**Countertop sauce pump dispenser, 4 litres**

**Who needs it and why**
Snack bars and canteens portion ketchup, dressing and syrup at the counter. Staff hold the food in one hand and press the pump with the other palm. There is no power at the counter.

**Portion and supply**
- Holds 4 litres of sauce with the pump in place.
- One full press gives 25 to 40 mL.
- Full portions within five presses after filling.
- No more than 150 mL left in the tank when the pump runs dry.

**Size and mass**
- Body stands on no more than 210 x 210 mm of counter.
- Fits under a shelf 480 mm above the counter.
- The pressing surface is no higher than 400 mm, for a straight downward push.
- The outlet is at least 100 mm clear of the body's front, with 300 mm free below it, and keeps facing forward.
- Empty mass no more than 2 kg, as it is carried to the sink every day.

**Loads and duty**
- A full press in thick ketchup takes no more than 60 N.
- The pump returns and refills by itself.
- A 150 N palm push, at the end of travel or with the outlet blocked, causes no damage and no leak.

**Cleaning and environment**
- Stripped, washed and rebuilt daily by hand, without tools or grease.
- Water up to 60 °C; salty and acidic food.
- Materials touching sauce meet food-contact rules.
- The lid can be refitted without looking for the right way round.

**Volume**
- 3,000 a year. Processes and suppliers are open.

The designer's answer:

**1. What the brief means in numbers**

A palm gives 60 N in normal use and 150 N in anger. That 150 N ends either on a hard stop or, if the outlet is blocked, in the sauce. The portion, the return force and the blocked pressure all depend on the bore, so the pump is sized first and the box is built round it.

**2. A fixed spout beside the plunger**

A spout on top of the plunger would save one joint. It would also drop with the palm: even 25 mL from the chosen bore takes 39 mm of travel, towards food held in the other hand. So the plunger stands in the middle of the lid and a separate gooseneck stands 54 mm in front of it. The whole pump hangs from the lid and lifts out with it.

**3. Bore 28.6 mm, stroke 53 mm**

- The bore's area is 642 mm², and 642 x 53 gives 34 mL.
- A 40 mm bore would shorten the stroke but halve the pressure per newton, which thick ketchup needs.
- A 22 mm bore would need 66 mm of travel for 25 mL, and a blocked outlet would reach 3.4 bar.
- Here the blocked pressure is (150 - 15 spring - 5 seal friction) / 642 = 0.20 MPa, or 2 bar.

**4. A round pot inside a square box**

Sauce could stand in the box itself; 178 mm square inside, it would need only 126 mm of depth for 4 litres. But its folded seams would need sealing, and its tight corners would hold old sauce. A drawn pot has neither. It is 162 mm across and 228 mm deep, and holds 4.6 litres to the brim. Four litres fill 198 mm of that depth, and the rest takes the pump's displacement and some freeboard.

The pot hangs by its rim on ledges folded into the shell. The square's open corners let fingers reach under the rim. The pot adds about 0.54 kg, which is the price of easy washing.

The shell is 179 mm square and the lid's skirt is 183 x 181 mm inside, so the lid fits all four ways round.

**5. A lid that bears the palm**

The lid rests on the pot's rim and takes 150 N round a central hole when the knob meets its stop. With the outlet blocked, the pump neck carries more: 227 N. For an annular plate with this hole, stress is then about 2.3 x 227 / 2² = 131 MPa in 2 mm 304 sheet, and the sag is about 0.6 mm. At 1.5 mm the stress would be 232 MPa, above 304's yield of about 205. So the lid is 2 mm, while shell, floor and pot are 0.5 mm.

The step from 1.5 to 2 mm costs 0.15 kg. The proof press must show that the lid also bears the spout neck's 77 N.

**6. Two loose balls as valves**

Ketchup clogs small springs, so both valves are 12.7 mm stainless balls that close by weight on 60° seats. Each lifts 4.5 mm. The inlet ball stops against a post on an acetal guard, the outlet ball against two prongs on the spout's adaptor. The outlet ball keeps the spout full between presses.

**7. Return spring in the bore**

A spring round the exposed rod would stay out of the sauce, but it would pinch fingers and raise the knob by its solid length, 16 mm. Inside the bore it costs one more part to wash. Its end coils therefore grip the piston and the guard, and all three come out together.

The 1.5 mm stainless wire gives 0.38 N/mm. It is compressed 40 mm at rest and 93 mm at the bottom, so it pushes with 15 N and 35 N. At rest, seal friction (estimated at 5 N), the plunger's weight (1.5 N) and the lift of the sauce (1.3 N) leave about 7 N to refill.

**8. One sliding seal, no grease**

A silicone O-ring sliding on steel wants grease. A PTFE band does the sliding instead, and a silicone ring under it presses it outward. The ring is squeezed 10%. The acetal piston is 28.3 mm across and 40 mm long, to guide a slanted press. At 60 °C it grows by 0.12 mm, within its 0.3 mm play.

**9. A welded pump body that drops off the lid**

Neck, cylinder, inlet body, dip tube, elbow and outlet cup are 304, butt welded right through, so they leave no crevices. The cap on the neck and the collar on the adaptor clamp this body and the spout to the lid. Both turn by hand.

- Two necks through one lid need exact spacing, so the spout's hole is a slot with 3 mm of extra length, and the cup has 1 mm of height to spare.
- At 2 bar the adaptor is pushed up and the cup down with 0.20 x 387 mm² = 77 N. The adaptor's flange bears under the lid. The elbow carries 77 N x 44 mm / 74 mm³ = 46 MPa.
- A 3 mm pin in a 3.2 mm notch keeps the spout forward.

**10. Making, at 3,000 a year**

- **Shell halves, floor, lid:** laser cut and folded 304. The shell is two L-shaped halves, spot welded to each other and to the floor.
- **Tank:** deep drawn in three stages with an anneal, rim turned down.
- **Cylinder and neck:** drawn tube and hollow bar, welded, then honed as one.
- **Inlet body, outlet body, adaptor, rod:** turned 304, milled where needed.
- **Spout and elbow:** 12 x 0.8 mm tube, mandrel bent.
- **Dip tube:** sawn tube.
- **Piston, cap, collar:** turned acetal. **Piston seal:** turned PTFE.
- **Ball guard:** moulded acetal, with draft and no undercut.
- **Knob:** phenolic, compression moulded round its insert.
- **Spring:** coiled with closed ends.
- **Bought:** balls, two silicone O-rings, dowel pin, brass knob insert.

**11. Order of assembly**

1. Spot weld the shell and its floor.
2. Weld neck to cylinder and hone. Weld on inlet body, dip tube and elbow, then the outlet cup in a jig that sets its spacing and height.
3. Weld the spout to the adaptor; press in the pin and fit the ring.
4. Pass the lid and then the collar over the spout. Leave the collar loose.
5. Drop in both balls and push the pump body up under the lid.
6. Fit ring and seal to the piston, screw in the rod, slide on the cap and screw on the knob. Push on spring and guard.
7. Push the plunger home; tighten cap, then collar.
8. Hang the tank in the shell, put on the lid and test with water.

**12. Check against the brief**

| Target | Verdict |
|---|---|
| 4 litres with pump | Met: 4.6 litres to the brim, about 24 mm free at 4 litres |
| 25 to 40 mL | Met by swept volume, 34 mL; delivery in thick sauce to be tested |
| Five presses to prime | To be tested; two or three expected |
| 150 mL left | 104 mL below the dip tube's mouth; thick ketchup to be tested |
| 210 x 210 mm body | Met: 187 x 185 mm |
| 480 mm shelf | Met: 422 mm |
| Pressing surface 400 mm | Met: 357.5 mm at rest |
| Outlet 100 mm clear, 300 mm free below | Met: 112 mm and 369 mm |
| Outlet faces forward | Met, by the pin |
| Empty mass 2 kg | **Missed: about 2.6 kg** (sheet parts 2.0, pump and spout 0.6) |
| 60 N in ketchup | To be tested; spring and seal take 40 N, leaving 20 N, or 31 kPa |
| Returns and refills | 7 N in hand at the top; thick ketchup to be tested |
| 150 N, no damage or leak | To be tested: with the outlet blocked, the lid carries 227 N down at the pump neck (130 pressure, 15 spring, 5 friction, 77 from the cup), which gives 131 MPa against a yield of 205, and 77 N up at the spout neck. Proof press and 2 bar leak test still to be done |
| Hand stripping, no grease | To be tested: hand threads and a dry seal, but the PTFE band must be stretched 3% over the piston's land by hand |
| 60 °C, salt and acid, food contact | Piston play holds; food grades to be certified. Salt and acid: not shown yet; soak the welded 304 and the acetal in the saltiest and sourest sauces, and change the steel to 316L if it pits and the acetal to PET if it is attacked |
| Lid any way round | Met |

**Weak spots still open**

- The mass follows from the stiff lid and the separate pot. A question for the buyer: may the shell and its floor, 0.9 kg, stay on the counter and be wiped there? Pot, lid and pump would then go to the sink at about 1.7 kg.
- At full stroke about 13 mL remain above the side port, where air can collect and shorten a portion. If the portion test gives under 25 mL, the stroke must be lengthened; each millimetre adds 0.64 mL of swept volume.
- The PTFE band's end faces are 0.34 mm wide against a worst gap of 0.3 mm beside the piston. Inspect them after the first leak test; if they have crept into the gap, the piston needs less play.
- The balls are loose and can fall out if the stripped pump body is tipped. The washing instructions must have them tipped out into a bowl first.

The model that follows still weighs 2.6 kg. I won't release it before the buyer has answered on the mass.

design.py (build123d, millimetres) builds the pieces and their assembly, and ends with product, the parts list, where each made piece names the folder of its shop programs. Its other words: bodies: what moves as one, the first standing still; joins: how the copies of a body hold; joints: a tree, each at 0 in the pose drawn; holds_by: the pair that keeps a setting, or hand, or load; loose: taken away before the rest moves; stops: copies that meet at the end of a range; springs: their two ends; order: each copy with the way it comes from, and how far; show: about six seconds of the product at work; comes_out: pulls right out; along: threaded on before the wire is fixed; carries: the load of its use; yearly: how many are made in a year; spec: the ratings, loads, sizes and flows of such a product.

FILE: design.py
"""Countertop sauce pump dispenser, 4 litres: a spring-return piston pump with two ball valves, hung in the lid of a stainless box."""
from math import cos, pi, radians, sin, sqrt, tan

from build123d import *


# Lid and shell
WIDTH, DEPTH, HEIGHT = 187, 185, 255
SKIRT, SKIRT_CORNER, SKIRT_EAR = 9, 2, 1.5  # the ears narrow the slit at each corner
SHELL_W = DEPTH - 6  # square, so that the lid goes on any way round
LID_T, SHELL_T = 2, 0.5  # the lid bears 227 N at the pump's neck when the outlet is blocked
FLOOR_W = SHELL_W - 2 * SHELL_T
BEND_R = 1  # least radius inside a fold
LEDGE, LAP = 7, 9  # the ledge that carries the tank, and the laps for spot welds
NOTCH = LAP + 1  # ledges and laps stop this far short of a corner
LID_PLAY, LID_SLOT = 0.8, 3  # play round both necks; the spout's hole is longer by the slot, for the welded pump's spacing
SPOUT_Y = -54  # the spout stands in front of the plunger

# Tank, 4.6 litres to the brim
TANK_D, TANK_H, TANK_T = 162, 228, 0.5
TANK_FOOT, TANK_LIP, TANK_RIM = 15, 3, 6
TANK_EDGE, TANK_EDGE_R = 2.5, 1.5  # the rim's edge is turned down

# Knob, rod and cap
KNOB_D, KNOB_TOP_D, KNOB_H, KNOB_RIM, KNOB_RIM_Z = 45, 44.5, 37, 4, 19
STEM_D, STEM_TOP_D, STEM_H = 16.5, 26.5, 15
INSERT_D, INSERT_H, INSERT_WAIST, INSERT_THREAD = 12, 18, 10.5, 15
ROD_D, STROKE = 12, 53
STUD_D, STUD_PITCH, KNOB_STUD, PISTON_STUD = 8, 1.25, 13, 19  # M8 at both ends of the rod
RELIEF_D, RELIEF_L = 6.2, 2.5
CAP_D, CAP_H, CAP_EDGE = 39, 12.5, 0.6
CAP_TOP, CAP_HOLE = 3, ROD_D + 0.3  # the play round the rod vents the room above the piston
EDGE = 0.5  # chamfer of turned ends

# Cylinder and piston
BORE, CYLINDER_D, DRAWN_BORE = 28.6, 31, 28  # honed from drawn tube
NECK_D, NECK_PITCH = 33, 1.5  # M33 x 1.5
NECK_H = LID_T + CAP_H - CAP_TOP - 0.5
SHOULDER_D, SHOULDER_H, NECK_TAIL = 37.5, 2, 5
LEAD_IN, LEAD_IN_H = 0.6, 2  # at the mouths that a seal enters
PISTON_D, PISTON_H, PISTON_LAND = BORE - 0.3, 40, 3
PISTON_RING, PISTON_CORD, PISTON_GROOVE_D, PISTON_GROOVE_W = 21.89, 2.62, 22.7, 3.6  # AS568-118
SEAL_D, SEAL_BORE, SEAL_H = BORE + 0.08, BORE - 1.2, PISTON_GROOVE_W - 0.2
SEAL_LEAD_IN, SEAL_LEAD_IN_H, SEAL_ROUND = 0.3, 0.9, 0.5  # lead-in for the ring, ISO 3601-2
TAP_DRILL, PISTON_TAP_H, PISTON_DRILL_H = 6.8, PISTON_STUD + 2.5, PISTON_STUD + 6
DRILL_POINT = tan(radians(20)) / 2  # height of a 140 degree point, in diameters
SPRING_D, WIRE, COILS, SPRING_FITTED, SPRING_FREE = 25.5, 1.5, 8.5, 86, 126
GRIP_D, GRIP_H = SPRING_D - 2 * WIRE + 0.5, 2  # the spring's end coils are pushed onto piston and guard, and stay there
SPIGOT_D, SPIGOT_H, SPIGOT_CONE = 21.5, 25, 2  # guides the spring, and fills the room where air would stay

# Valves
BALL_D, LIFT, SEAT_ANGLE = 12.7, 4.5, 30
GUARD_D, GUARD_T, GUARD_WELL, POST_D, NEST_D = 27.5, 2, 19.5, 7, 3.5
GUARD_HOLES, GUARD_HOLE_D, GUARD_PCD = 5, 5.5, 13
DRAFT = tan(radians(0.7))
INLET_D, INLET_H, INLET_LIP, INLET_FLANGE_H, INLET_CONE = 25, 42, 3, 1.5, 3.5
CHAMBER_D, CHAMBER_H, FUNNEL_D, THROAT_H = 18, 26, 22, 2
PORT_DROP, PORT_FLAT = 17, 10.5  # the port lies above the lifted ball's middle
DIP_D, DIP_WALL, DIP_GAP = 16, 1, 6
OUTLET_D, OUTLET_BORE = 26, 22.2  # gland of an AS568-115 O-ring
OUTLET_TAIL_D, OUTLET_TAIL_H = 14, 6
OUTLET_GAP = 1  # the welded pump's cup may stand this much higher or lower
PIN_D, PIN_L, PIN_DROP = 3, 6, 3.5
PIN_HOLE, PIN_HOLE_H, PIN_PROUD = PIN_D - 0.02, 4, 2.5
PIN_NOTCH_W, PIN_NOTCH_H = PIN_D + 0.2, PIN_DROP + PIN_D / 2
ELBOW_R = 25

# Spout, adaptor and collar
TUBE_D, TUBE_WALL = 12, 0.8
PASSAGE = TUBE_D - 2 * TUBE_WALL  # throats and port are flush with the tubes' bore
SOCKET_D, SOCKET_H = TUBE_D + 0.1, 0.5  # centres and stops a tube's end; so shallow that the weld melts it away
SPOUT_R, SPOUT_LEAN, SPOUT_REACH, SPOUT_CREST, SPOUT_TIP = 35, 60, 157, 161, 12
COLLAR_D, COLLAR_H = 25, 10
KNURLS, KNURL_ROWS, KNURL_H, KNURL_BAND = 44, 7, 0.3, 1
ADAPTOR_D, ADAPTOR_PITCH = 16, 1  # M16 x 1
BEAD_D, BEAD_H = 13.5, 3.5  # the weld bead above the collar, as a cone on the adaptor
FLANGE_D, FLANGE_H, PLUG_D, PLUG_H, PLUG_LAND = 25, 1.5, OUTLET_BORE - 0.2, 15, 2.5
SPOUT_RING, SPOUT_CORD, SPOUT_GROOVE_D, SPOUT_GROOVE_W = 17.12, 2.62, 18, 3.6
PRONG_D, PRONG_H, SLOT_W = 14, 7, 8
RUN_OUT, RUN_OUT_PLAY = 1.5, 0.2  # counterbore in cap and collar, over the thread's end


def bend_radius(t):
    return max(BEND_R, t)


def taper(d):
    """Height of a valve seat's cone from its apex to diameter d."""
    return d / 2 / tan(radians(SEAT_ANGLE))


# Heights above the counter
Z_UNDER = HEIGHT - LID_T
SHELL_H = Z_UNDER - TANK_EDGE
Z_PISTON = HEIGHT + CAP_H - CAP_TOP
Z_SEAL = Z_PISTON - PISTON_H + PISTON_LAND + PISTON_GROOVE_W / 2
Z_KNOB = HEIGHT + CAP_H + STROKE
Z_SPRING = Z_PISTON - PISTON_H - SPRING_FITTED
Z_INLET = Z_SPRING - GUARD_T
Z_DIP = Z_UNDER - TANK_H + DIP_GAP
Z_OUTLET = Z_UNDER - FLANGE_H - OUTLET_GAP
BALL_RISE = BALL_D / 2 / sin(radians(SEAT_ANGLE))  # a seated ball's centre above the cone's apex
Z_INLET_BALL = Z_INLET - CHAMBER_H - taper(CHAMBER_D) + BALL_RISE
Z_OUTLET_BALL = Z_UNDER - FLANGE_H - PLUG_H - PRONG_H - sqrt(BALL_D**2 - PASSAGE**2) / 2 - LIFT

# Sizes that follow from them
ROD_L = Z_KNOB - Z_PISTON
CYLINDER_L = Z_UNDER - SHOULDER_H - NECK_TAIL - Z_INLET - INLET_LIP
POST_H = Z_SPRING - Z_INLET_BALL - sqrt(BALL_D**2 - NEST_D**2) / 2 - LIFT
INLET_SEAT = CHAMBER_H + taper(CHAMBER_D - PASSAGE)
DIP_L = Z_INLET - INLET_H - Z_DIP
MOUTH_D = OUTLET_BORE + 2 * LEAD_IN
OUTLET_APEX = Z_OUTLET - Z_OUTLET_BALL + BALL_RISE
OUTLET_H = OUTLET_APEX - taper(PASSAGE) + OUTLET_TAIL_H
ADAPTOR_H = LID_T + COLLAR_H + BEAD_H
Z_PORT = Z_INLET - PORT_DROP
Z_SPOUT = Z_UNDER + ADAPTOR_H - SOCKET_H
ELBOW_Y = SOCKET_H - PORT_FLAT
ELBOW_RUN = ELBOW_Y - SPOUT_Y - ELBOW_R
ELBOW_RISE = Z_OUTLET - OUTLET_H + SOCKET_H - Z_PORT - ELBOW_R
SPOUT_SLANT = (SPOUT_REACH - 2 * SPOUT_R) / sin(radians(SPOUT_LEAN))
SPOUT_RISE = HEIGHT + SPOUT_CREST - SPOUT_R - SPOUT_SLANT * cos(radians(SPOUT_LEAN)) - Z_SPOUT
IN_HOOK = [0, SPOUT_Y - SPOUT_REACH + SPOUT_R * (1 - sin(radians(SPOUT_LEAN))), HEIGHT + SPOUT_CREST - SPOUT_R * (1 - cos(radians(SPOUT_LEAN)))]

UP = (Align.CENTER, Align.CENTER, Align.MIN)
DOWN = (Align.CENTER, Align.CENTER, Align.MAX)
X, Y, Z = Vector(1, 0, 0), Vector(0, 1, 0), Vector(0, 0, 1)


def flange(at, out, toward, length, height, t, corner=0, ear=0):
    """A square fold and its leg. at: the middle of the fold's outer corner; out: the way the leg faces; toward: the way it runs."""
    r, section = bend_radius(t) + t, Plane(at, x_dir=-out, z_dir=toward.cross(out))
    with BuildPart() as fold:
        with BuildSketch(section):
            with Locations((r, r)):
                Circle(r)
                Circle(r - t, mode=Mode.SUBTRACT)
            Rectangle(r, r, align=Align.MIN, mode=Mode.INTERSECT)
        extrude(amount=length / 2, both=True)
        with BuildSketch(section):
            with Locations((0, r)):
                Rectangle(t, height - r, align=Align.MIN)
        extrude(amount=length / 2 + ear, both=True)
        if corner:
            fillet(fold.edges().filter_by(Axis(at, out)).group_by(Axis(at, toward))[-1], corner)
    return fold.part


def make_shell_half():
    # Two walls; its lap lies inside the other half, so the seams fall on opposite corners
    r, side = bend_radius(SHELL_T) + SHELL_T, -SHELL_W / 2
    wall = SHELL_H - r
    with BuildPart() as half:
        with Locations((side + r, side, 0)):
            Box(SHELL_W - r, SHELL_T, wall, align=Align.MIN)
        add(flange((side, side, wall / 2), -X, Y, wall, SHELL_W - SHELL_T - r, SHELL_T))
        add(flange((side, -side - SHELL_T, wall / 2), Y, X, wall, LAP, SHELL_T))
        for inward in (X, Y):
            add(flange(side * inward + SHELL_H * Z, Z, inward, SHELL_W - 2 * NOTCH, LEDGE, SHELL_T))
    return half.part


def make_floor():
    # An upturned tray inside the foot of the shell
    r = bend_radius(SHELL_T) + SHELL_T
    with BuildPart() as floor:
        Box(FLOOR_W - 2 * r, FLOOR_W - 2 * r, SHELL_T, align=DOWN)
        for out in (X, Y, -X, -Y):
            add(flange(FLOOR_W / 2 * out, out, -Z, SHELL_W - 2 * NOTCH, LAP, SHELL_T))
    return floor.part


def make_lid():
    r = bend_radius(LID_T) + LID_T
    with BuildPart() as lid:
        with BuildSketch():
            Rectangle(WIDTH - 2 * r, DEPTH - 2 * r)
            Circle((NECK_D + LID_PLAY) / 2, mode=Mode.SUBTRACT)
            with Locations((0, SPOUT_Y)):
                SlotCenterToCenter(LID_SLOT, ADAPTOR_D + LID_PLAY, rotation=90, mode=Mode.SUBTRACT)
        extrude(amount=-LID_T)
        for side in (-1, 1):  # the skirt, slit at the corners
            add(flange((side * WIDTH / 2, 0, 0), side * X, -Z, DEPTH - 2 * r, SKIRT, LID_T, SKIRT_CORNER, SKIRT_EAR))
            add(flange((0, side * DEPTH / 2, 0), side * Y, -Z, WIDTH - 2 * r, SKIRT, LID_T, SKIRT_CORNER, SKIRT_EAR))
    return lid.part


def tank_line(inset, edge=TANK_EDGE):
    """Half the section of the tank's outer face (inset 0) or inner face (inset TANK_T), from the axis to the rim's edge."""
    top, wall, rim = inset - TANK_T, TANK_D / 2 - inset, TANK_D / 2 + TANK_RIM - TANK_T + inset
    return FilletPolyline((0, top - TANK_H), (wall, top - TANK_H), (wall, top), (rim, top), (rim, -edge),
                          radius=(TANK_FOOT - inset, TANK_LIP + inset, TANK_EDGE_R + top))


def make_tank():
    # A drawn pot that hangs by its rim; fingers reach under that in the shell's four corners
    with BuildPart() as tank:
        with BuildSketch(Plane.XZ):
            with BuildLine():
                outer, inner = tank_line(0), tank_line(TANK_T)
                for end in (0, 1):
                    Line(outer @ end, inner @ end)
            make_face()
        revolve(axis=Axis.Z)
    return tank.part


def make_knob():
    r, top = KNOB_TOP_D / 2, KNOB_RIM_Z + KNOB_RIM
    dome = (r**2 + (KNOB_H - top) ** 2) / (2 * (KNOB_H - top))
    with BuildPart() as knob:
        with BuildSketch(Plane.XZ) as half:
            with BuildLine():
                Polyline((0, KNOB_H), (0, 0), (STEM_D / 2, 0), (STEM_TOP_D / 2, STEM_H), (KNOB_D / 2, KNOB_RIM_Z), (r, top))
                RadiusArc((r, top), (0, KNOB_H), -dome)
            make_face()
            fillet(half.vertices().filter_by_position(Axis.X, STEM_D / 2, STEM_TOP_D / 2), 1)
        revolve(axis=Axis.Z)
        add(make_insert(), mode=Mode.SUBTRACT)
        Cylinder(STUD_D / 2, INSERT_THREAD, align=UP, mode=Mode.SUBTRACT)
    return knob.part


def make_insert():
    # Blind brass insert with a waist, for moulding in
    # The knurl on its two bands is left off
    with BuildPart() as insert:
        Cylinder(INSERT_WAIST / 2, INSERT_H, align=UP)
        with Locations((0, 0, 0), (0, 0, INSERT_H * 0.6)):
            Cylinder(INSERT_D / 2, INSERT_H * 0.4, align=UP)
        Cylinder(STUD_D / 2, INSERT_THREAD, align=UP, mode=Mode.SUBTRACT)
    return insert.part


def make_rod():
    with BuildPart() as rod:
        Cylinder(ROD_D / 2, ROD_L, align=UP)
        for shoulder, way, length in ((0, -1, PISTON_STUD), (ROD_L, 1, KNOB_STUD)):
            with BuildSketch(Plane.XZ):
                stud = ((0, 0), (RELIEF_D / 2, 0), (RELIEF_D / 2, RELIEF_L), (STUD_D / 2, RELIEF_L), (STUD_D / 2, length - 1), (STUD_D / 2 - 1, length), (0, length))
                Polygon(*[(r, shoulder + way * z) for r, z in stud], align=None)
            revolve(axis=Axis.Z)
    return rod.part


def make_cap():
    with BuildPart() as cap:
        Cylinder(CAP_D / 2, CAP_H, align=UP)
        fillet(cap.edges().sort_by(Axis.Z)[-1], CAP_EDGE)
        Hole(CAP_HOLE / 2)
        Cylinder(NECK_D / 2, CAP_H - CAP_TOP, align=UP, mode=Mode.SUBTRACT)  # M33 x 1.5
        Cylinder(NECK_D / 2 + RUN_OUT_PLAY, RUN_OUT, align=UP, mode=Mode.SUBTRACT)
    return cap.part


def spring_grip():
    """The seat that holds an end coil of the spring, with its lead-in."""
    with BuildPart() as grip:
        Cylinder(GRIP_D / 2, GRIP_H, align=UP)
        with Locations((0, 0, GRIP_H)):
            Cone(GRIP_D / 2, SPIGOT_D / 2, SPIGOT_CONE, align=UP)
    return grip.part


def make_piston():
    # Long, to guide a slanted press; grooved for ring and seal, with a blind thread for the rod
    with BuildPart() as piston:
        Cylinder(PISTON_D / 2, PISTON_H, align=DOWN)
        Cylinder(SPIGOT_D / 2, PISTON_H + SPIGOT_H, align=DOWN)
        rims = piston.edges().filter_by(GeomType.CIRCLE)
        chamfer(rims.group_by(SortBy.RADIUS)[-1] + rims.group_by(Axis.Z)[0], EDGE)
        with Locations(Pos(0, 0, -PISTON_H) * Rot(180, 0, 0)):
            add(spring_grip())
        with BuildSketch(Plane.XZ):
            with Locations((PISTON_GROOVE_D / 2, PISTON_LAND - PISTON_H)):
                Rectangle(BORE, PISTON_GROOVE_W, align=Align.MIN)
            Polygon((0, 0), (0, -PISTON_DRILL_H - TAP_DRILL * DRILL_POINT), (TAP_DRILL / 2, -PISTON_DRILL_H), (TAP_DRILL / 2, -PISTON_TAP_H),
                    (STUD_D / 2, -PISTON_TAP_H), (STUD_D / 2, 0), align=None)  # blind M8
        revolve(axis=Axis.Z, mode=Mode.SUBTRACT)
    return piston.part


def make_piston_seal():
    # A PTFE band, stretched over the piston's land into the groove; the ring under it presses it on the bore
    # Both mouths have a lead-in, so it goes over the ring either way round
    bore, mouth = SEAL_BORE / 2, SEAL_BORE / 2 + SEAL_LEAD_IN
    with BuildPart() as seal:
        with BuildSketch(Plane.XZ) as half:
            Polygon((mouth, 0), (SEAL_D / 2, 0), (SEAL_D / 2, SEAL_H), (mouth, SEAL_H), (bore, SEAL_H - SEAL_LEAD_IN_H), (bore, SEAL_LEAD_IN_H), align=None)
            fillet(half.vertices().group_by(Axis.X)[0], SEAL_ROUND)
        revolve(axis=Axis.Z)
    return seal.part


def make_cylinder():
    # Butt welded between neck and inlet body; the seal runs clear of both seams
    return sleeve(CYLINDER_D, (CYLINDER_D - BORE) / 2, CYLINDER_L)


def make_neck():
    # Its shoulder bears under the lid
    with BuildPart() as neck:
        Cylinder(CYLINDER_D / 2, SHOULDER_H + NECK_TAIL, align=DOWN)
        Cylinder(SHOULDER_D / 2, SHOULDER_H, align=DOWN)
        Cylinder(NECK_D / 2, NECK_H, align=UP)
        chamfer(neck.edges().sort_by(Axis.Z)[-1], 1)
        Hole(BORE / 2)
        with Locations((0, 0, NECK_H)):
            Cone(BORE / 2, BORE / 2 + LEAD_IN, LEAD_IN_H, align=DOWN, mode=Mode.SUBTRACT)
    return neck.part


def make_inlet_body():
    # The ledge for the guard, and the inlet seat; its ends have the sections of cylinder and dip tube, for butt welds
    waist, throat = -INLET_FLANGE_H - INLET_CONE, -INLET_SEAT - THROAT_H
    with BuildPart() as body:
        with BuildSketch(Plane.XZ):
            Polygon((BORE / 2, INLET_LIP), (BORE / 2, 0), (FUNNEL_D / 2, 0), (CHAMBER_D / 2, -INLET_CONE), (CHAMBER_D / 2, -CHAMBER_H),
                    (PASSAGE / 2, -INLET_SEAT), (PASSAGE / 2, throat), (DIP_D / 2 - DIP_WALL, -INLET_H), (DIP_D / 2, -INLET_H), (DIP_D / 2, throat),
                    (INLET_D / 2, -CHAMBER_H), (INLET_D / 2, waist), (CYLINDER_D / 2, -INLET_FLANGE_H), (CYLINDER_D / 2, INLET_LIP), align=None)
        revolve(axis=Axis.Z)
        with Locations((0, -PORT_FLAT, waist)):  # the flat on which the elbow stands
            Box(INLET_D, INLET_D, INLET_H, align=(Align.CENTER, Align.MAX, Align.MAX), mode=Mode.SUBTRACT)
        with Locations(Plane((0, -PORT_FLAT, -PORT_DROP), z_dir=-Y)):
            CounterBoreHole(PASSAGE / 2, SOCKET_D / 2, SOCKET_H, PORT_FLAT)
    return body.part


def make_outlet_body():
    # A cup with the outlet seat, into which the adaptor plugs; the mouth is wider as far as the notch, so the ring passes that untouched
    cone, seat = taper(OUTLET_BORE) - OUTLET_APEX, taper(PASSAGE) - OUTLET_APEX
    with BuildPart() as body:
        with BuildSketch(Plane.XZ):
            Polygon((MOUTH_D / 2, 0), (MOUTH_D / 2, -PIN_NOTCH_H), (OUTLET_BORE / 2, -PIN_NOTCH_H - LEAD_IN_H), (OUTLET_BORE / 2, cone), (PASSAGE / 2, seat),
                    (PASSAGE / 2, SOCKET_H - OUTLET_H), (SOCKET_D / 2, SOCKET_H - OUTLET_H), (SOCKET_D / 2, -OUTLET_H), (OUTLET_TAIL_D / 2, -OUTLET_H),
                    (OUTLET_TAIL_D / 2, seat - 1), (OUTLET_D / 2, cone - 1), (OUTLET_D / 2, 0), align=None)
        revolve(axis=Axis.Z)
        Box(PIN_NOTCH_W, OUTLET_D, PIN_NOTCH_H, align=(Align.CENTER, Align.MIN, Align.MAX), mode=Mode.SUBTRACT)
    return body.part


def make_adaptor():
    # Plug, flange and threaded neck; two prongs stop the outlet ball
    plug = -FLANGE_H - PLUG_H
    with BuildPart() as adaptor:
        with BuildSketch(Plane.XZ):
            Polygon((PASSAGE / 2, plug - PRONG_H), (PRONG_D / 2, plug - PRONG_H), (PRONG_D / 2, plug), (PLUG_D / 2 - EDGE, plug), (PLUG_D / 2, plug + EDGE),
                    (PLUG_D / 2, -FLANGE_H), (FLANGE_D / 2, -FLANGE_H), (FLANGE_D / 2, 0), (ADAPTOR_D / 2, 0), (ADAPTOR_D / 2, ADAPTOR_H - BEAD_H),
                    (BEAD_D / 2, ADAPTOR_H), (SOCKET_D / 2, ADAPTOR_H), (SOCKET_D / 2, ADAPTOR_H - SOCKET_H), (PASSAGE / 2, ADAPTOR_H - SOCKET_H), align=None)
            with Locations((SPOUT_GROOVE_D / 2, plug + PLUG_LAND)):
                Rectangle(SPOUT_CORD, SPOUT_GROOVE_W, align=Align.MIN, mode=Mode.SUBTRACT)
        revolve(axis=Axis.Z)
        with Locations((0, 0, plug - EDGE)):
            Box(2 * PRONG_D, SLOT_W, PRONG_H, align=DOWN, mode=Mode.SUBTRACT)
        with BuildSketch(Plane.YZ):  # the pin's blind hole
            with Locations((PLUG_D / 2 - PIN_HOLE_H, -FLANGE_H - PIN_DROP)):
                Polygon((-PIN_HOLE * DRILL_POINT, 0), (PLUG_D, 0), (PLUG_D, PIN_HOLE / 2), (0, PIN_HOLE / 2), align=None)
        revolve(axis=Axis((0, 0, -FLANGE_H - PIN_DROP), Y), mode=Mode.SUBTRACT)
    return adaptor.part


def make_pin():
    # ISO 2338, stainless; it lies in the outlet body's notch and keeps the spout's aim
    with BuildPart() as pin:
        Cylinder(PIN_D / 2, PIN_L, align=UP)
        chamfer(pin.edges().filter_by(GeomType.CIRCLE), PIN_D / 10)
    return pin.part

def make_collar():
    """Knurled nut that clamps the spout to the lid."""
    r = COLLAR_D / 2 - KNURL_H
    wide, rise = 0.97 * pi * r / KNURLS, (COLLAR_H - 2 * KNURL_BAND) / (KNURL_ROWS + 1)
    with BuildPart() as diamond:
        with BuildSketch(Plane.YZ.offset(-0.06)) as foot:
            Polygon((wide, 0), (0, rise), (-wide, 0), (0, -rise))
        loft([foot.sketch.face(), Vertex(KNURL_H, 0, 0)])
    with BuildPart() as collar:
        Cylinder(r, COLLAR_H, align=UP)
        chamfer(collar.edges().sort_by(Axis.Z)[-1], EDGE)
        Hole(ADAPTOR_D / 2)
        Cylinder(ADAPTOR_D / 2 + RUN_OUT_PLAY, RUN_OUT, align=UP, mode=Mode.SUBTRACT)
        for row in range(1, KNURL_ROWS + 1):
            with Locations((0, 0, KNURL_BAND + row * rise)), PolarLocations(r, KNURLS, row * 180 / KNURLS):
                add(diamond.part)
    return collar.part


def tube_along(path):
    """The spout's and elbow's tube, swept along a centre line."""
    with BuildPart() as tube:
        with BuildSketch(Plane(path @ 0, z_dir=path % 0)):
            Circle(TUBE_D / 2)
            Circle(TUBE_D / 2 - TUBE_WALL, mode=Mode.SUBTRACT)
        sweep(path=path)
    return tube.part


def make_spout():
    with BuildLine() as line:
        rise = Line((0, 0), (0, SPOUT_RISE))
        lean = JernArc(rise @ 1, rise % 1, SPOUT_R, SPOUT_LEAN)
        slant = PolarLine(lean @ 1, SPOUT_SLANT, direction=lean % 1)
        hook = JernArc(slant @ 1, slant % 1, SPOUT_R, 180 - SPOUT_LEAN)
        PolarLine(hook @ 1, SPOUT_TIP, direction=hook % 1)
    return tube_along(Plane.YZ * line.wire())


def make_elbow():
    # From the side port up to the outlet body
    with BuildLine() as line:
        run = Line((0, 0), (-ELBOW_RUN, 0))
        bend = JernArc(run @ 1, run % 1, ELBOW_R, -90)
        PolarLine(bend @ 1, ELBOW_RISE, direction=bend % 1)
    return tube_along(Plane.YZ * line.wire())


def make_ball_guard():
    # The spring's foot: it comes out with the plunger, and its post stops the inlet ball below the port
    with BuildPart() as guard:
        add(spring_grip())
        Cone(GUARD_WELL / 2, GUARD_WELL / 2 + SPIGOT_H * DRAFT, SPIGOT_H, align=UP, mode=Mode.SUBTRACT)
        Cylinder(GUARD_D / 2, GUARD_T, align=DOWN)
        chamfer(guard.edges().sort_by(Axis.Z)[0], EDGE)
        Cone(POST_D / 2 - POST_H * DRAFT, POST_D / 2, POST_H, align=DOWN)
        Cone(NEST_D / 2, NEST_D / 2 + POST_H * DRAFT, POST_H, align=DOWN, mode=Mode.SUBTRACT)  # the lifted ball nests in this bore
        with PolarLocations(GUARD_PCD / 2, GUARD_HOLES):
            Hole(GUARD_HOLE_D / 2)
    return guard.part


def sleeve(d, wall, length):
    with BuildPart() as tube:
        Cylinder(d / 2, length, align=UP)
        Hole(d / 2 - wall)
    return tube.part


def make_dip_tube():
    # Butt welded under the inlet body
    return sleeve(DIP_D, DIP_WALL, DIP_L)


def make_spring():
    # 15 N at the top stop, 35 N at the bottom
    with BuildPart() as spring:
        add(sleeve(SPRING_D, WIRE, SPRING_FITTED))
        with Locations(Pos(), Pos(0, 0, SPRING_FITTED) * Rot(180, 0, 0)):  # as fitted, with its end coils opened by their seats
            add(spring_grip(), mode=Mode.SUBTRACT)
    return spring.part


def make_o_ring(groove, bore, cord):
    # Squeezed 10 to 20% between its groove and its bore
    with BuildPart() as ring:
        Torus((groove + bore) / 4, cord / 2)
    return ring.part


def make_ball():
    with BuildPart() as ball:
        Sphere(BALL_D / 2)
    return ball.part


if __name__ == "__main__":
    shell_half, ball = make_shell_half(), make_ball()
    assembly = Compound(children=[
        *[Rot(0, 0, turn) * shell_half for turn in (0, 180)],  # Shell half
        Pos(0, 0, LAP) * make_floor(),  # Floor-1
        Pos(0, 0, Z_UNDER) * make_tank(),  # Tank-1
        Pos(0, 0, HEIGHT) * make_lid(),  # Lid-1
        Pos(0, 0, Z_UNDER) * make_neck(),  # Neck-1
        Pos(0, 0, Z_INLET + INLET_LIP) * make_cylinder(),  # Cylinder-1
        Pos(0, 0, Z_INLET) * make_inlet_body(),  # Inlet body-1
        Pos(0, ELBOW_Y, Z_PORT) * make_elbow(),  # Elbow-1
        Pos(0, SPOUT_Y, Z_OUTLET) * make_outlet_body(),  # Outlet body-1
        Pos(0, 0, Z_DIP) * make_dip_tube(),  # Dip tube-1
        Pos(0, 0, Z_INLET_BALL) * ball,  # Valve ball-1
        Pos(0, SPOUT_Y, Z_OUTLET_BALL) * ball,  # Valve ball-2
        Pos(0, 0, Z_SPRING) * make_ball_guard(),  # Ball guard-1
        Pos(0, 0, Z_SPRING) * make_spring(),  # Spring-1
        Pos(0, 0, Z_PISTON) * make_piston(),  # Piston-1
        Pos(0, 0, Z_SEAL) * make_o_ring(PISTON_GROOVE_D, SEAL_BORE, PISTON_CORD),  # Piston ring-1
        Pos(0, 0, Z_SEAL - SEAL_H / 2) * make_piston_seal(),  # Piston seal-1
        Pos(0, 0, Z_PISTON) * make_rod(),  # Rod-1
        Pos(0, 0, HEIGHT) * make_cap(),  # Cap-1
        Pos(0, 0, Z_KNOB) * make_knob(),  # Knob-1
        Pos(0, 0, Z_KNOB) * make_insert(),  # Knob insert-1
        Pos(0, SPOUT_Y, Z_UNDER) * make_adaptor(),  # Adaptor-1
        Pos(0, SPOUT_Y + PLUG_D / 2 + PIN_PROUD, Z_UNDER - FLANGE_H - PIN_DROP) * Rot(90, 0, 0) * make_pin(),  # Spout pin-1
        Pos(0, SPOUT_Y, Z_UNDER - FLANGE_H - PLUG_H + PLUG_LAND + SPOUT_GROOVE_W / 2) * make_o_ring(SPOUT_GROOVE_D, OUTLET_BORE, SPOUT_CORD),  # Spout ring-1
        Pos(0, SPOUT_Y, Z_SPOUT) * make_spout(),  # Spout-1
        Pos(0, SPOUT_Y, HEIGHT) * make_collar(),  # Collar-1
    ])


def thread(male, d, pitch, z0, z1):
    return {"male": male, "d": d, "pitch": pitch, "from": [0, 0, z0], "to": [0, 0, z1]}


def made(folder, material="stainless steel 304", finish="stainless steel", **more):
    return {"folder": folder, "material": material, "finish": finish, **more}


def o_ring(bore, cord):
    return {"bought": f"ORING {bore}x{cord}", "material": "silicone", "finish": "white rubber"}


def put(copy, way, travel):
    return {"put": [copy], "from": list(way), "travel": travel}


product = {
    "name": "Sauce pump dispenser, 4 litres",
    "yearly": 3000,
    "pieces": {
        "Shell half": made("shell_half", finish="brushed stainless steel"),
        "Floor": made("floor", finish="brushed stainless steel"),
        "Lid": made("lid", finish="brushed stainless steel"),
        "Tank": made("tank"),
        "Cylinder": made("cylinder"),
        "Neck": made("neck", threads=[thread(True, NECK_D, NECK_PITCH, 2, NECK_H)]),
        "Inlet body": made("inlet_body"),
        "Elbow": made("elbow"),
        "Outlet body": made("outlet_body"),
        "Adaptor": made("adaptor", finish="polished stainless steel", threads=[thread(True, ADAPTOR_D, ADAPTOR_PITCH, 2, ADAPTOR_H - BEAD_H)]),
        "Spout": made("spout", finish="polished stainless steel"),
        "Rod": made("rod", finish="polished stainless steel",
                    threads=[thread(True, STUD_D, STUD_PITCH, -RELIEF_L, -PISTON_STUD), thread(True, STUD_D, STUD_PITCH, ROD_L + RELIEF_L, ROD_L + KNOB_STUD)]),
        "Ball guard": made("ball_guard", "acetal (POM)", "white plastic"),
        "Spring": made("spring"),
        "Piston": made("piston", "acetal (POM)", "white plastic", threads=[thread(False, STUD_D, STUD_PITCH, 0, -PISTON_TAP_H)]),
        "Cap": made("cap", "acetal (POM)", "black plastic", threads=[thread(False, NECK_D, NECK_PITCH, RUN_OUT, CAP_H - CAP_TOP)]),
        "Collar": made("collar", "acetal (POM)", "black plastic", threads=[thread(False, ADAPTOR_D, ADAPTOR_PITCH, RUN_OUT, COLLAR_H)]),
        "Knob": made("knob", "bakelite", "black plastic"),
        "Dip tube": made("dip_tube"),
        "Piston seal": made("piston_seal", "PTFE", "white plastic", flexible=True),  # rubs with about 5 N ungreased, against the spring's 15 N at the top stop
        "Valve ball": {"bought": f"BALL {BALL_D}", "material": "stainless steel 304", "finish": "stainless steel"},
        "Piston ring": o_ring(PISTON_RING, PISTON_CORD),
        "Spout ring": o_ring(SPOUT_RING, SPOUT_CORD),
        "Spout pin": {"bought": f"ISO2338 {PIN_D}x{PIN_L}", "material": "stainless steel 304", "finish": "stainless steel"},
        "Knob insert": {"bought": f"knurled moulding insert M{STUD_D} x {INSERT_H}, blind", "material": "brass C360", "finish": "brass", "grams": 10,
                        "threads": [thread(False, STUD_D, STUD_PITCH, 0, INSERT_THREAD)]},
    },
    "bodies": {
        "frame": ["Shell half-1", "Shell half-2", "Floor-1", "Tank-1"],
        "pump": ["Lid-1", "Neck-1", "Cylinder-1", "Inlet body-1", "Elbow-1", "Outlet body-1", "Dip tube-1", "Ball guard-1", "Spring-1", "Cap-1",
                 "Adaptor-1", "Spout pin-1", "Spout ring-1", "Spout-1"],
        "collar": ["Collar-1"],
        "plunger": ["Piston-1", "Piston ring-1", "Piston seal-1", "Rod-1", "Knob-1", "Knob insert-1"],
        "inlet ball": ["Valve ball-1"],
        "outlet ball": ["Valve ball-2"],
    },
    "joins": [
        ["Shell half-2", "Shell half-1", "weld"],  # this and the next two: spot welds along the laps
        ["Floor-1", "Shell half-1", "weld"],
        ["Floor-1", "Shell half-2", "weld"],
        ["Tank-1", "Shell half-1", "rests"],
        ["Tank-1", "Shell half-2", "rests"],
        ["Neck-1", "Cylinder-1", "weld"],  # this and the next five: TIG butt welds all round, purged and fused right through
        ["Inlet body-1", "Cylinder-1", "weld"],
        ["Dip tube-1", "Inlet body-1", "weld"],
        ["Elbow-1", "Inlet body-1", "weld"],
        ["Outlet body-1", "Elbow-1", "weld"],  # last, in a jig whose two plugs hold neck and cup at their spacing and height
        ["Spout-1", "Adaptor-1", "weld"],
        ["Spout pin-1", "Adaptor-1", "press"],
        ["Knob-1", "Knob insert-1", "overmould"],
    ],
    "joints": [
        {"name": "lid", "type": "slide", "on": "frame", "moves": "pump", "at": [0, 0, HEIGHT], "axis": [0, 0, 1], "range": [0, TANK_H], "loose": True},
        # The plunger is also free to turn about its axis, which does nothing
        {"name": "press", "type": "slide", "on": "pump", "moves": "plunger", "at": [0, 0, Z_PISTON], "axis": [0, 0, -1], "range": [0, STROKE]},
        {"name": "inlet valve", "type": "slide", "on": "pump", "moves": "inlet ball", "at": [0, 0, Z_INLET_BALL], "axis": [0, 0, 1], "range": [0, LIFT], "holds_by": "load"},
        {"name": "outlet valve", "type": "slide", "on": "pump", "moves": "outlet ball", "at": [0, SPOUT_Y, Z_OUTLET_BALL], "axis": [0, 0, 1], "range": [0, LIFT], "holds_by": "load"},
        {"name": "collar", "type": "screw", "on": "pump", "moves": "collar", "at": [0, SPOUT_Y, HEIGHT], "axis": [0, 0, 1], "pitch": ADAPTOR_PITCH,
         "range": [0, 360 * COLLAR_H / ADAPTOR_PITCH], "comes_out": True},
    ],
    "stops": [
        {"joint": "lid", "at": 0, "between": ["Lid-1", "Tank-1"]},
        {"joint": "press", "at": 0, "between": ["Piston-1", "Cap-1"]},
        {"joint": "press", "at": STROKE, "between": ["Knob-1", "Cap-1"]},
        {"joint": "inlet valve", "at": 0, "between": ["Valve ball-1", "Inlet body-1"]},
        {"joint": "inlet valve", "at": LIFT, "between": ["Valve ball-1", "Ball guard-1"]},
        {"joint": "outlet valve", "at": 0, "between": ["Valve ball-2", "Outlet body-1"]},
        {"joint": "outlet valve", "at": LIFT, "between": ["Valve ball-2", "Adaptor-1"]},
        {"joint": "collar", "at": 0, "between": ["Collar-1", "Lid-1"]},
    ],
    "springs": [{"copy": "Spring-1", "from": ["pump", [0, 0, Z_SPRING]], "to": ["plunger", [0, 0, Z_SPRING + SPRING_FITTED]]}],
    "order": [
        {"group": "shell", "steps": [{"put": ["Shell half-1"]}, put("Shell half-2", X, 200), put("Floor-1", -Z, 30)]},
        {"put": ["@shell"]},
        put("Tank-1", Z, 250),
        {"group": "pump body", "steps": [
            {"put": ["Cylinder-1"]}, put("Neck-1", Z, 20),  # honed together, while both ends are open
            put("Inlet body-1", -Z, 20), put("Dip tube-1", -Z, 20), put("Elbow-1", -Y, 30), put("Outlet body-1", Z, 20),
            put("Valve ball-1", Z, 180), put("Valve ball-2", Z, 50)]},
        {"group": "knob", "steps": [{"put": ["Knob insert-1"]}, put("Knob-1", Z, 20)]},  # moulded round the insert, not put on
        {"group": "plunger", "steps": [
            {"put": ["Piston-1"]}, put("Piston ring-1", -Z, 40), put("Piston seal-1", -Z, 40), put("Rod-1", Z, 30), put("Cap-1", Z, 90), put("@knob", Z, 20),
            put("Spring-1", -Z, 40), put("Ball guard-1", -Z, 20)]},  # the spring is 40 longer until the plunger is pushed home
        {"group": "pump", "steps": [
            {"put": ["Adaptor-1"]}, put("Spout-1", Z, 20), put("Spout pin-1", Y, 10), put("Spout ring-1", -Z, 20),
            {"put": ["Lid-1"], "along": "Spout-1"}, {"put": ["Collar-1"], "along": "Spout-1"},
            put("@pump body", -Z, 40), put("@plunger", Z, 160)]},  # then cap and collar are screwed down
        put("@pump", Z, 250),
    ],
    "show": [
        {"move": {"outlet valve": LIFT}, "seconds": 0.1},
        {"move": {"press": STROKE}, "seconds": 1.2},
        {"move": {"outlet valve": 0, "inlet valve": LIFT}, "seconds": 0.2},
        {"move": {"press": 0}, "seconds": 1},
        {"move": {"inlet valve": 0}, "seconds": 0.1},
        {"move": {"lid": TANK_H}, "seconds": 1.7},
        {"move": {"lid": 0}, "seconds": 1.7},
    ],
    "carries": [{"on": ["Knob-1"], "newtons": 60}],  # a full stroke in thick ketchup
    "spec": {
        "size": [WIDTH, None, HEIGHT + SPOUT_CREST + TUBE_D / 2],
        "grams": 2000,
        "loads": [{"joint": "press", "newtons": 150}, {"in": "Cylinder-1", "bar": 2}],  # a palm's full force, on the stop or on a blocked spout
        "flows": [{"of": "sauce", "bar": 1.5, "in": [0, 0, Z_DIP + 3], "out": IN_HOOK,
                   "open": {"inlet valve": LIFT, "outlet valve": LIFT}, "shut": {"inlet valve": 0, "outlet valve": 0}, "bore": 8}],
    },
}
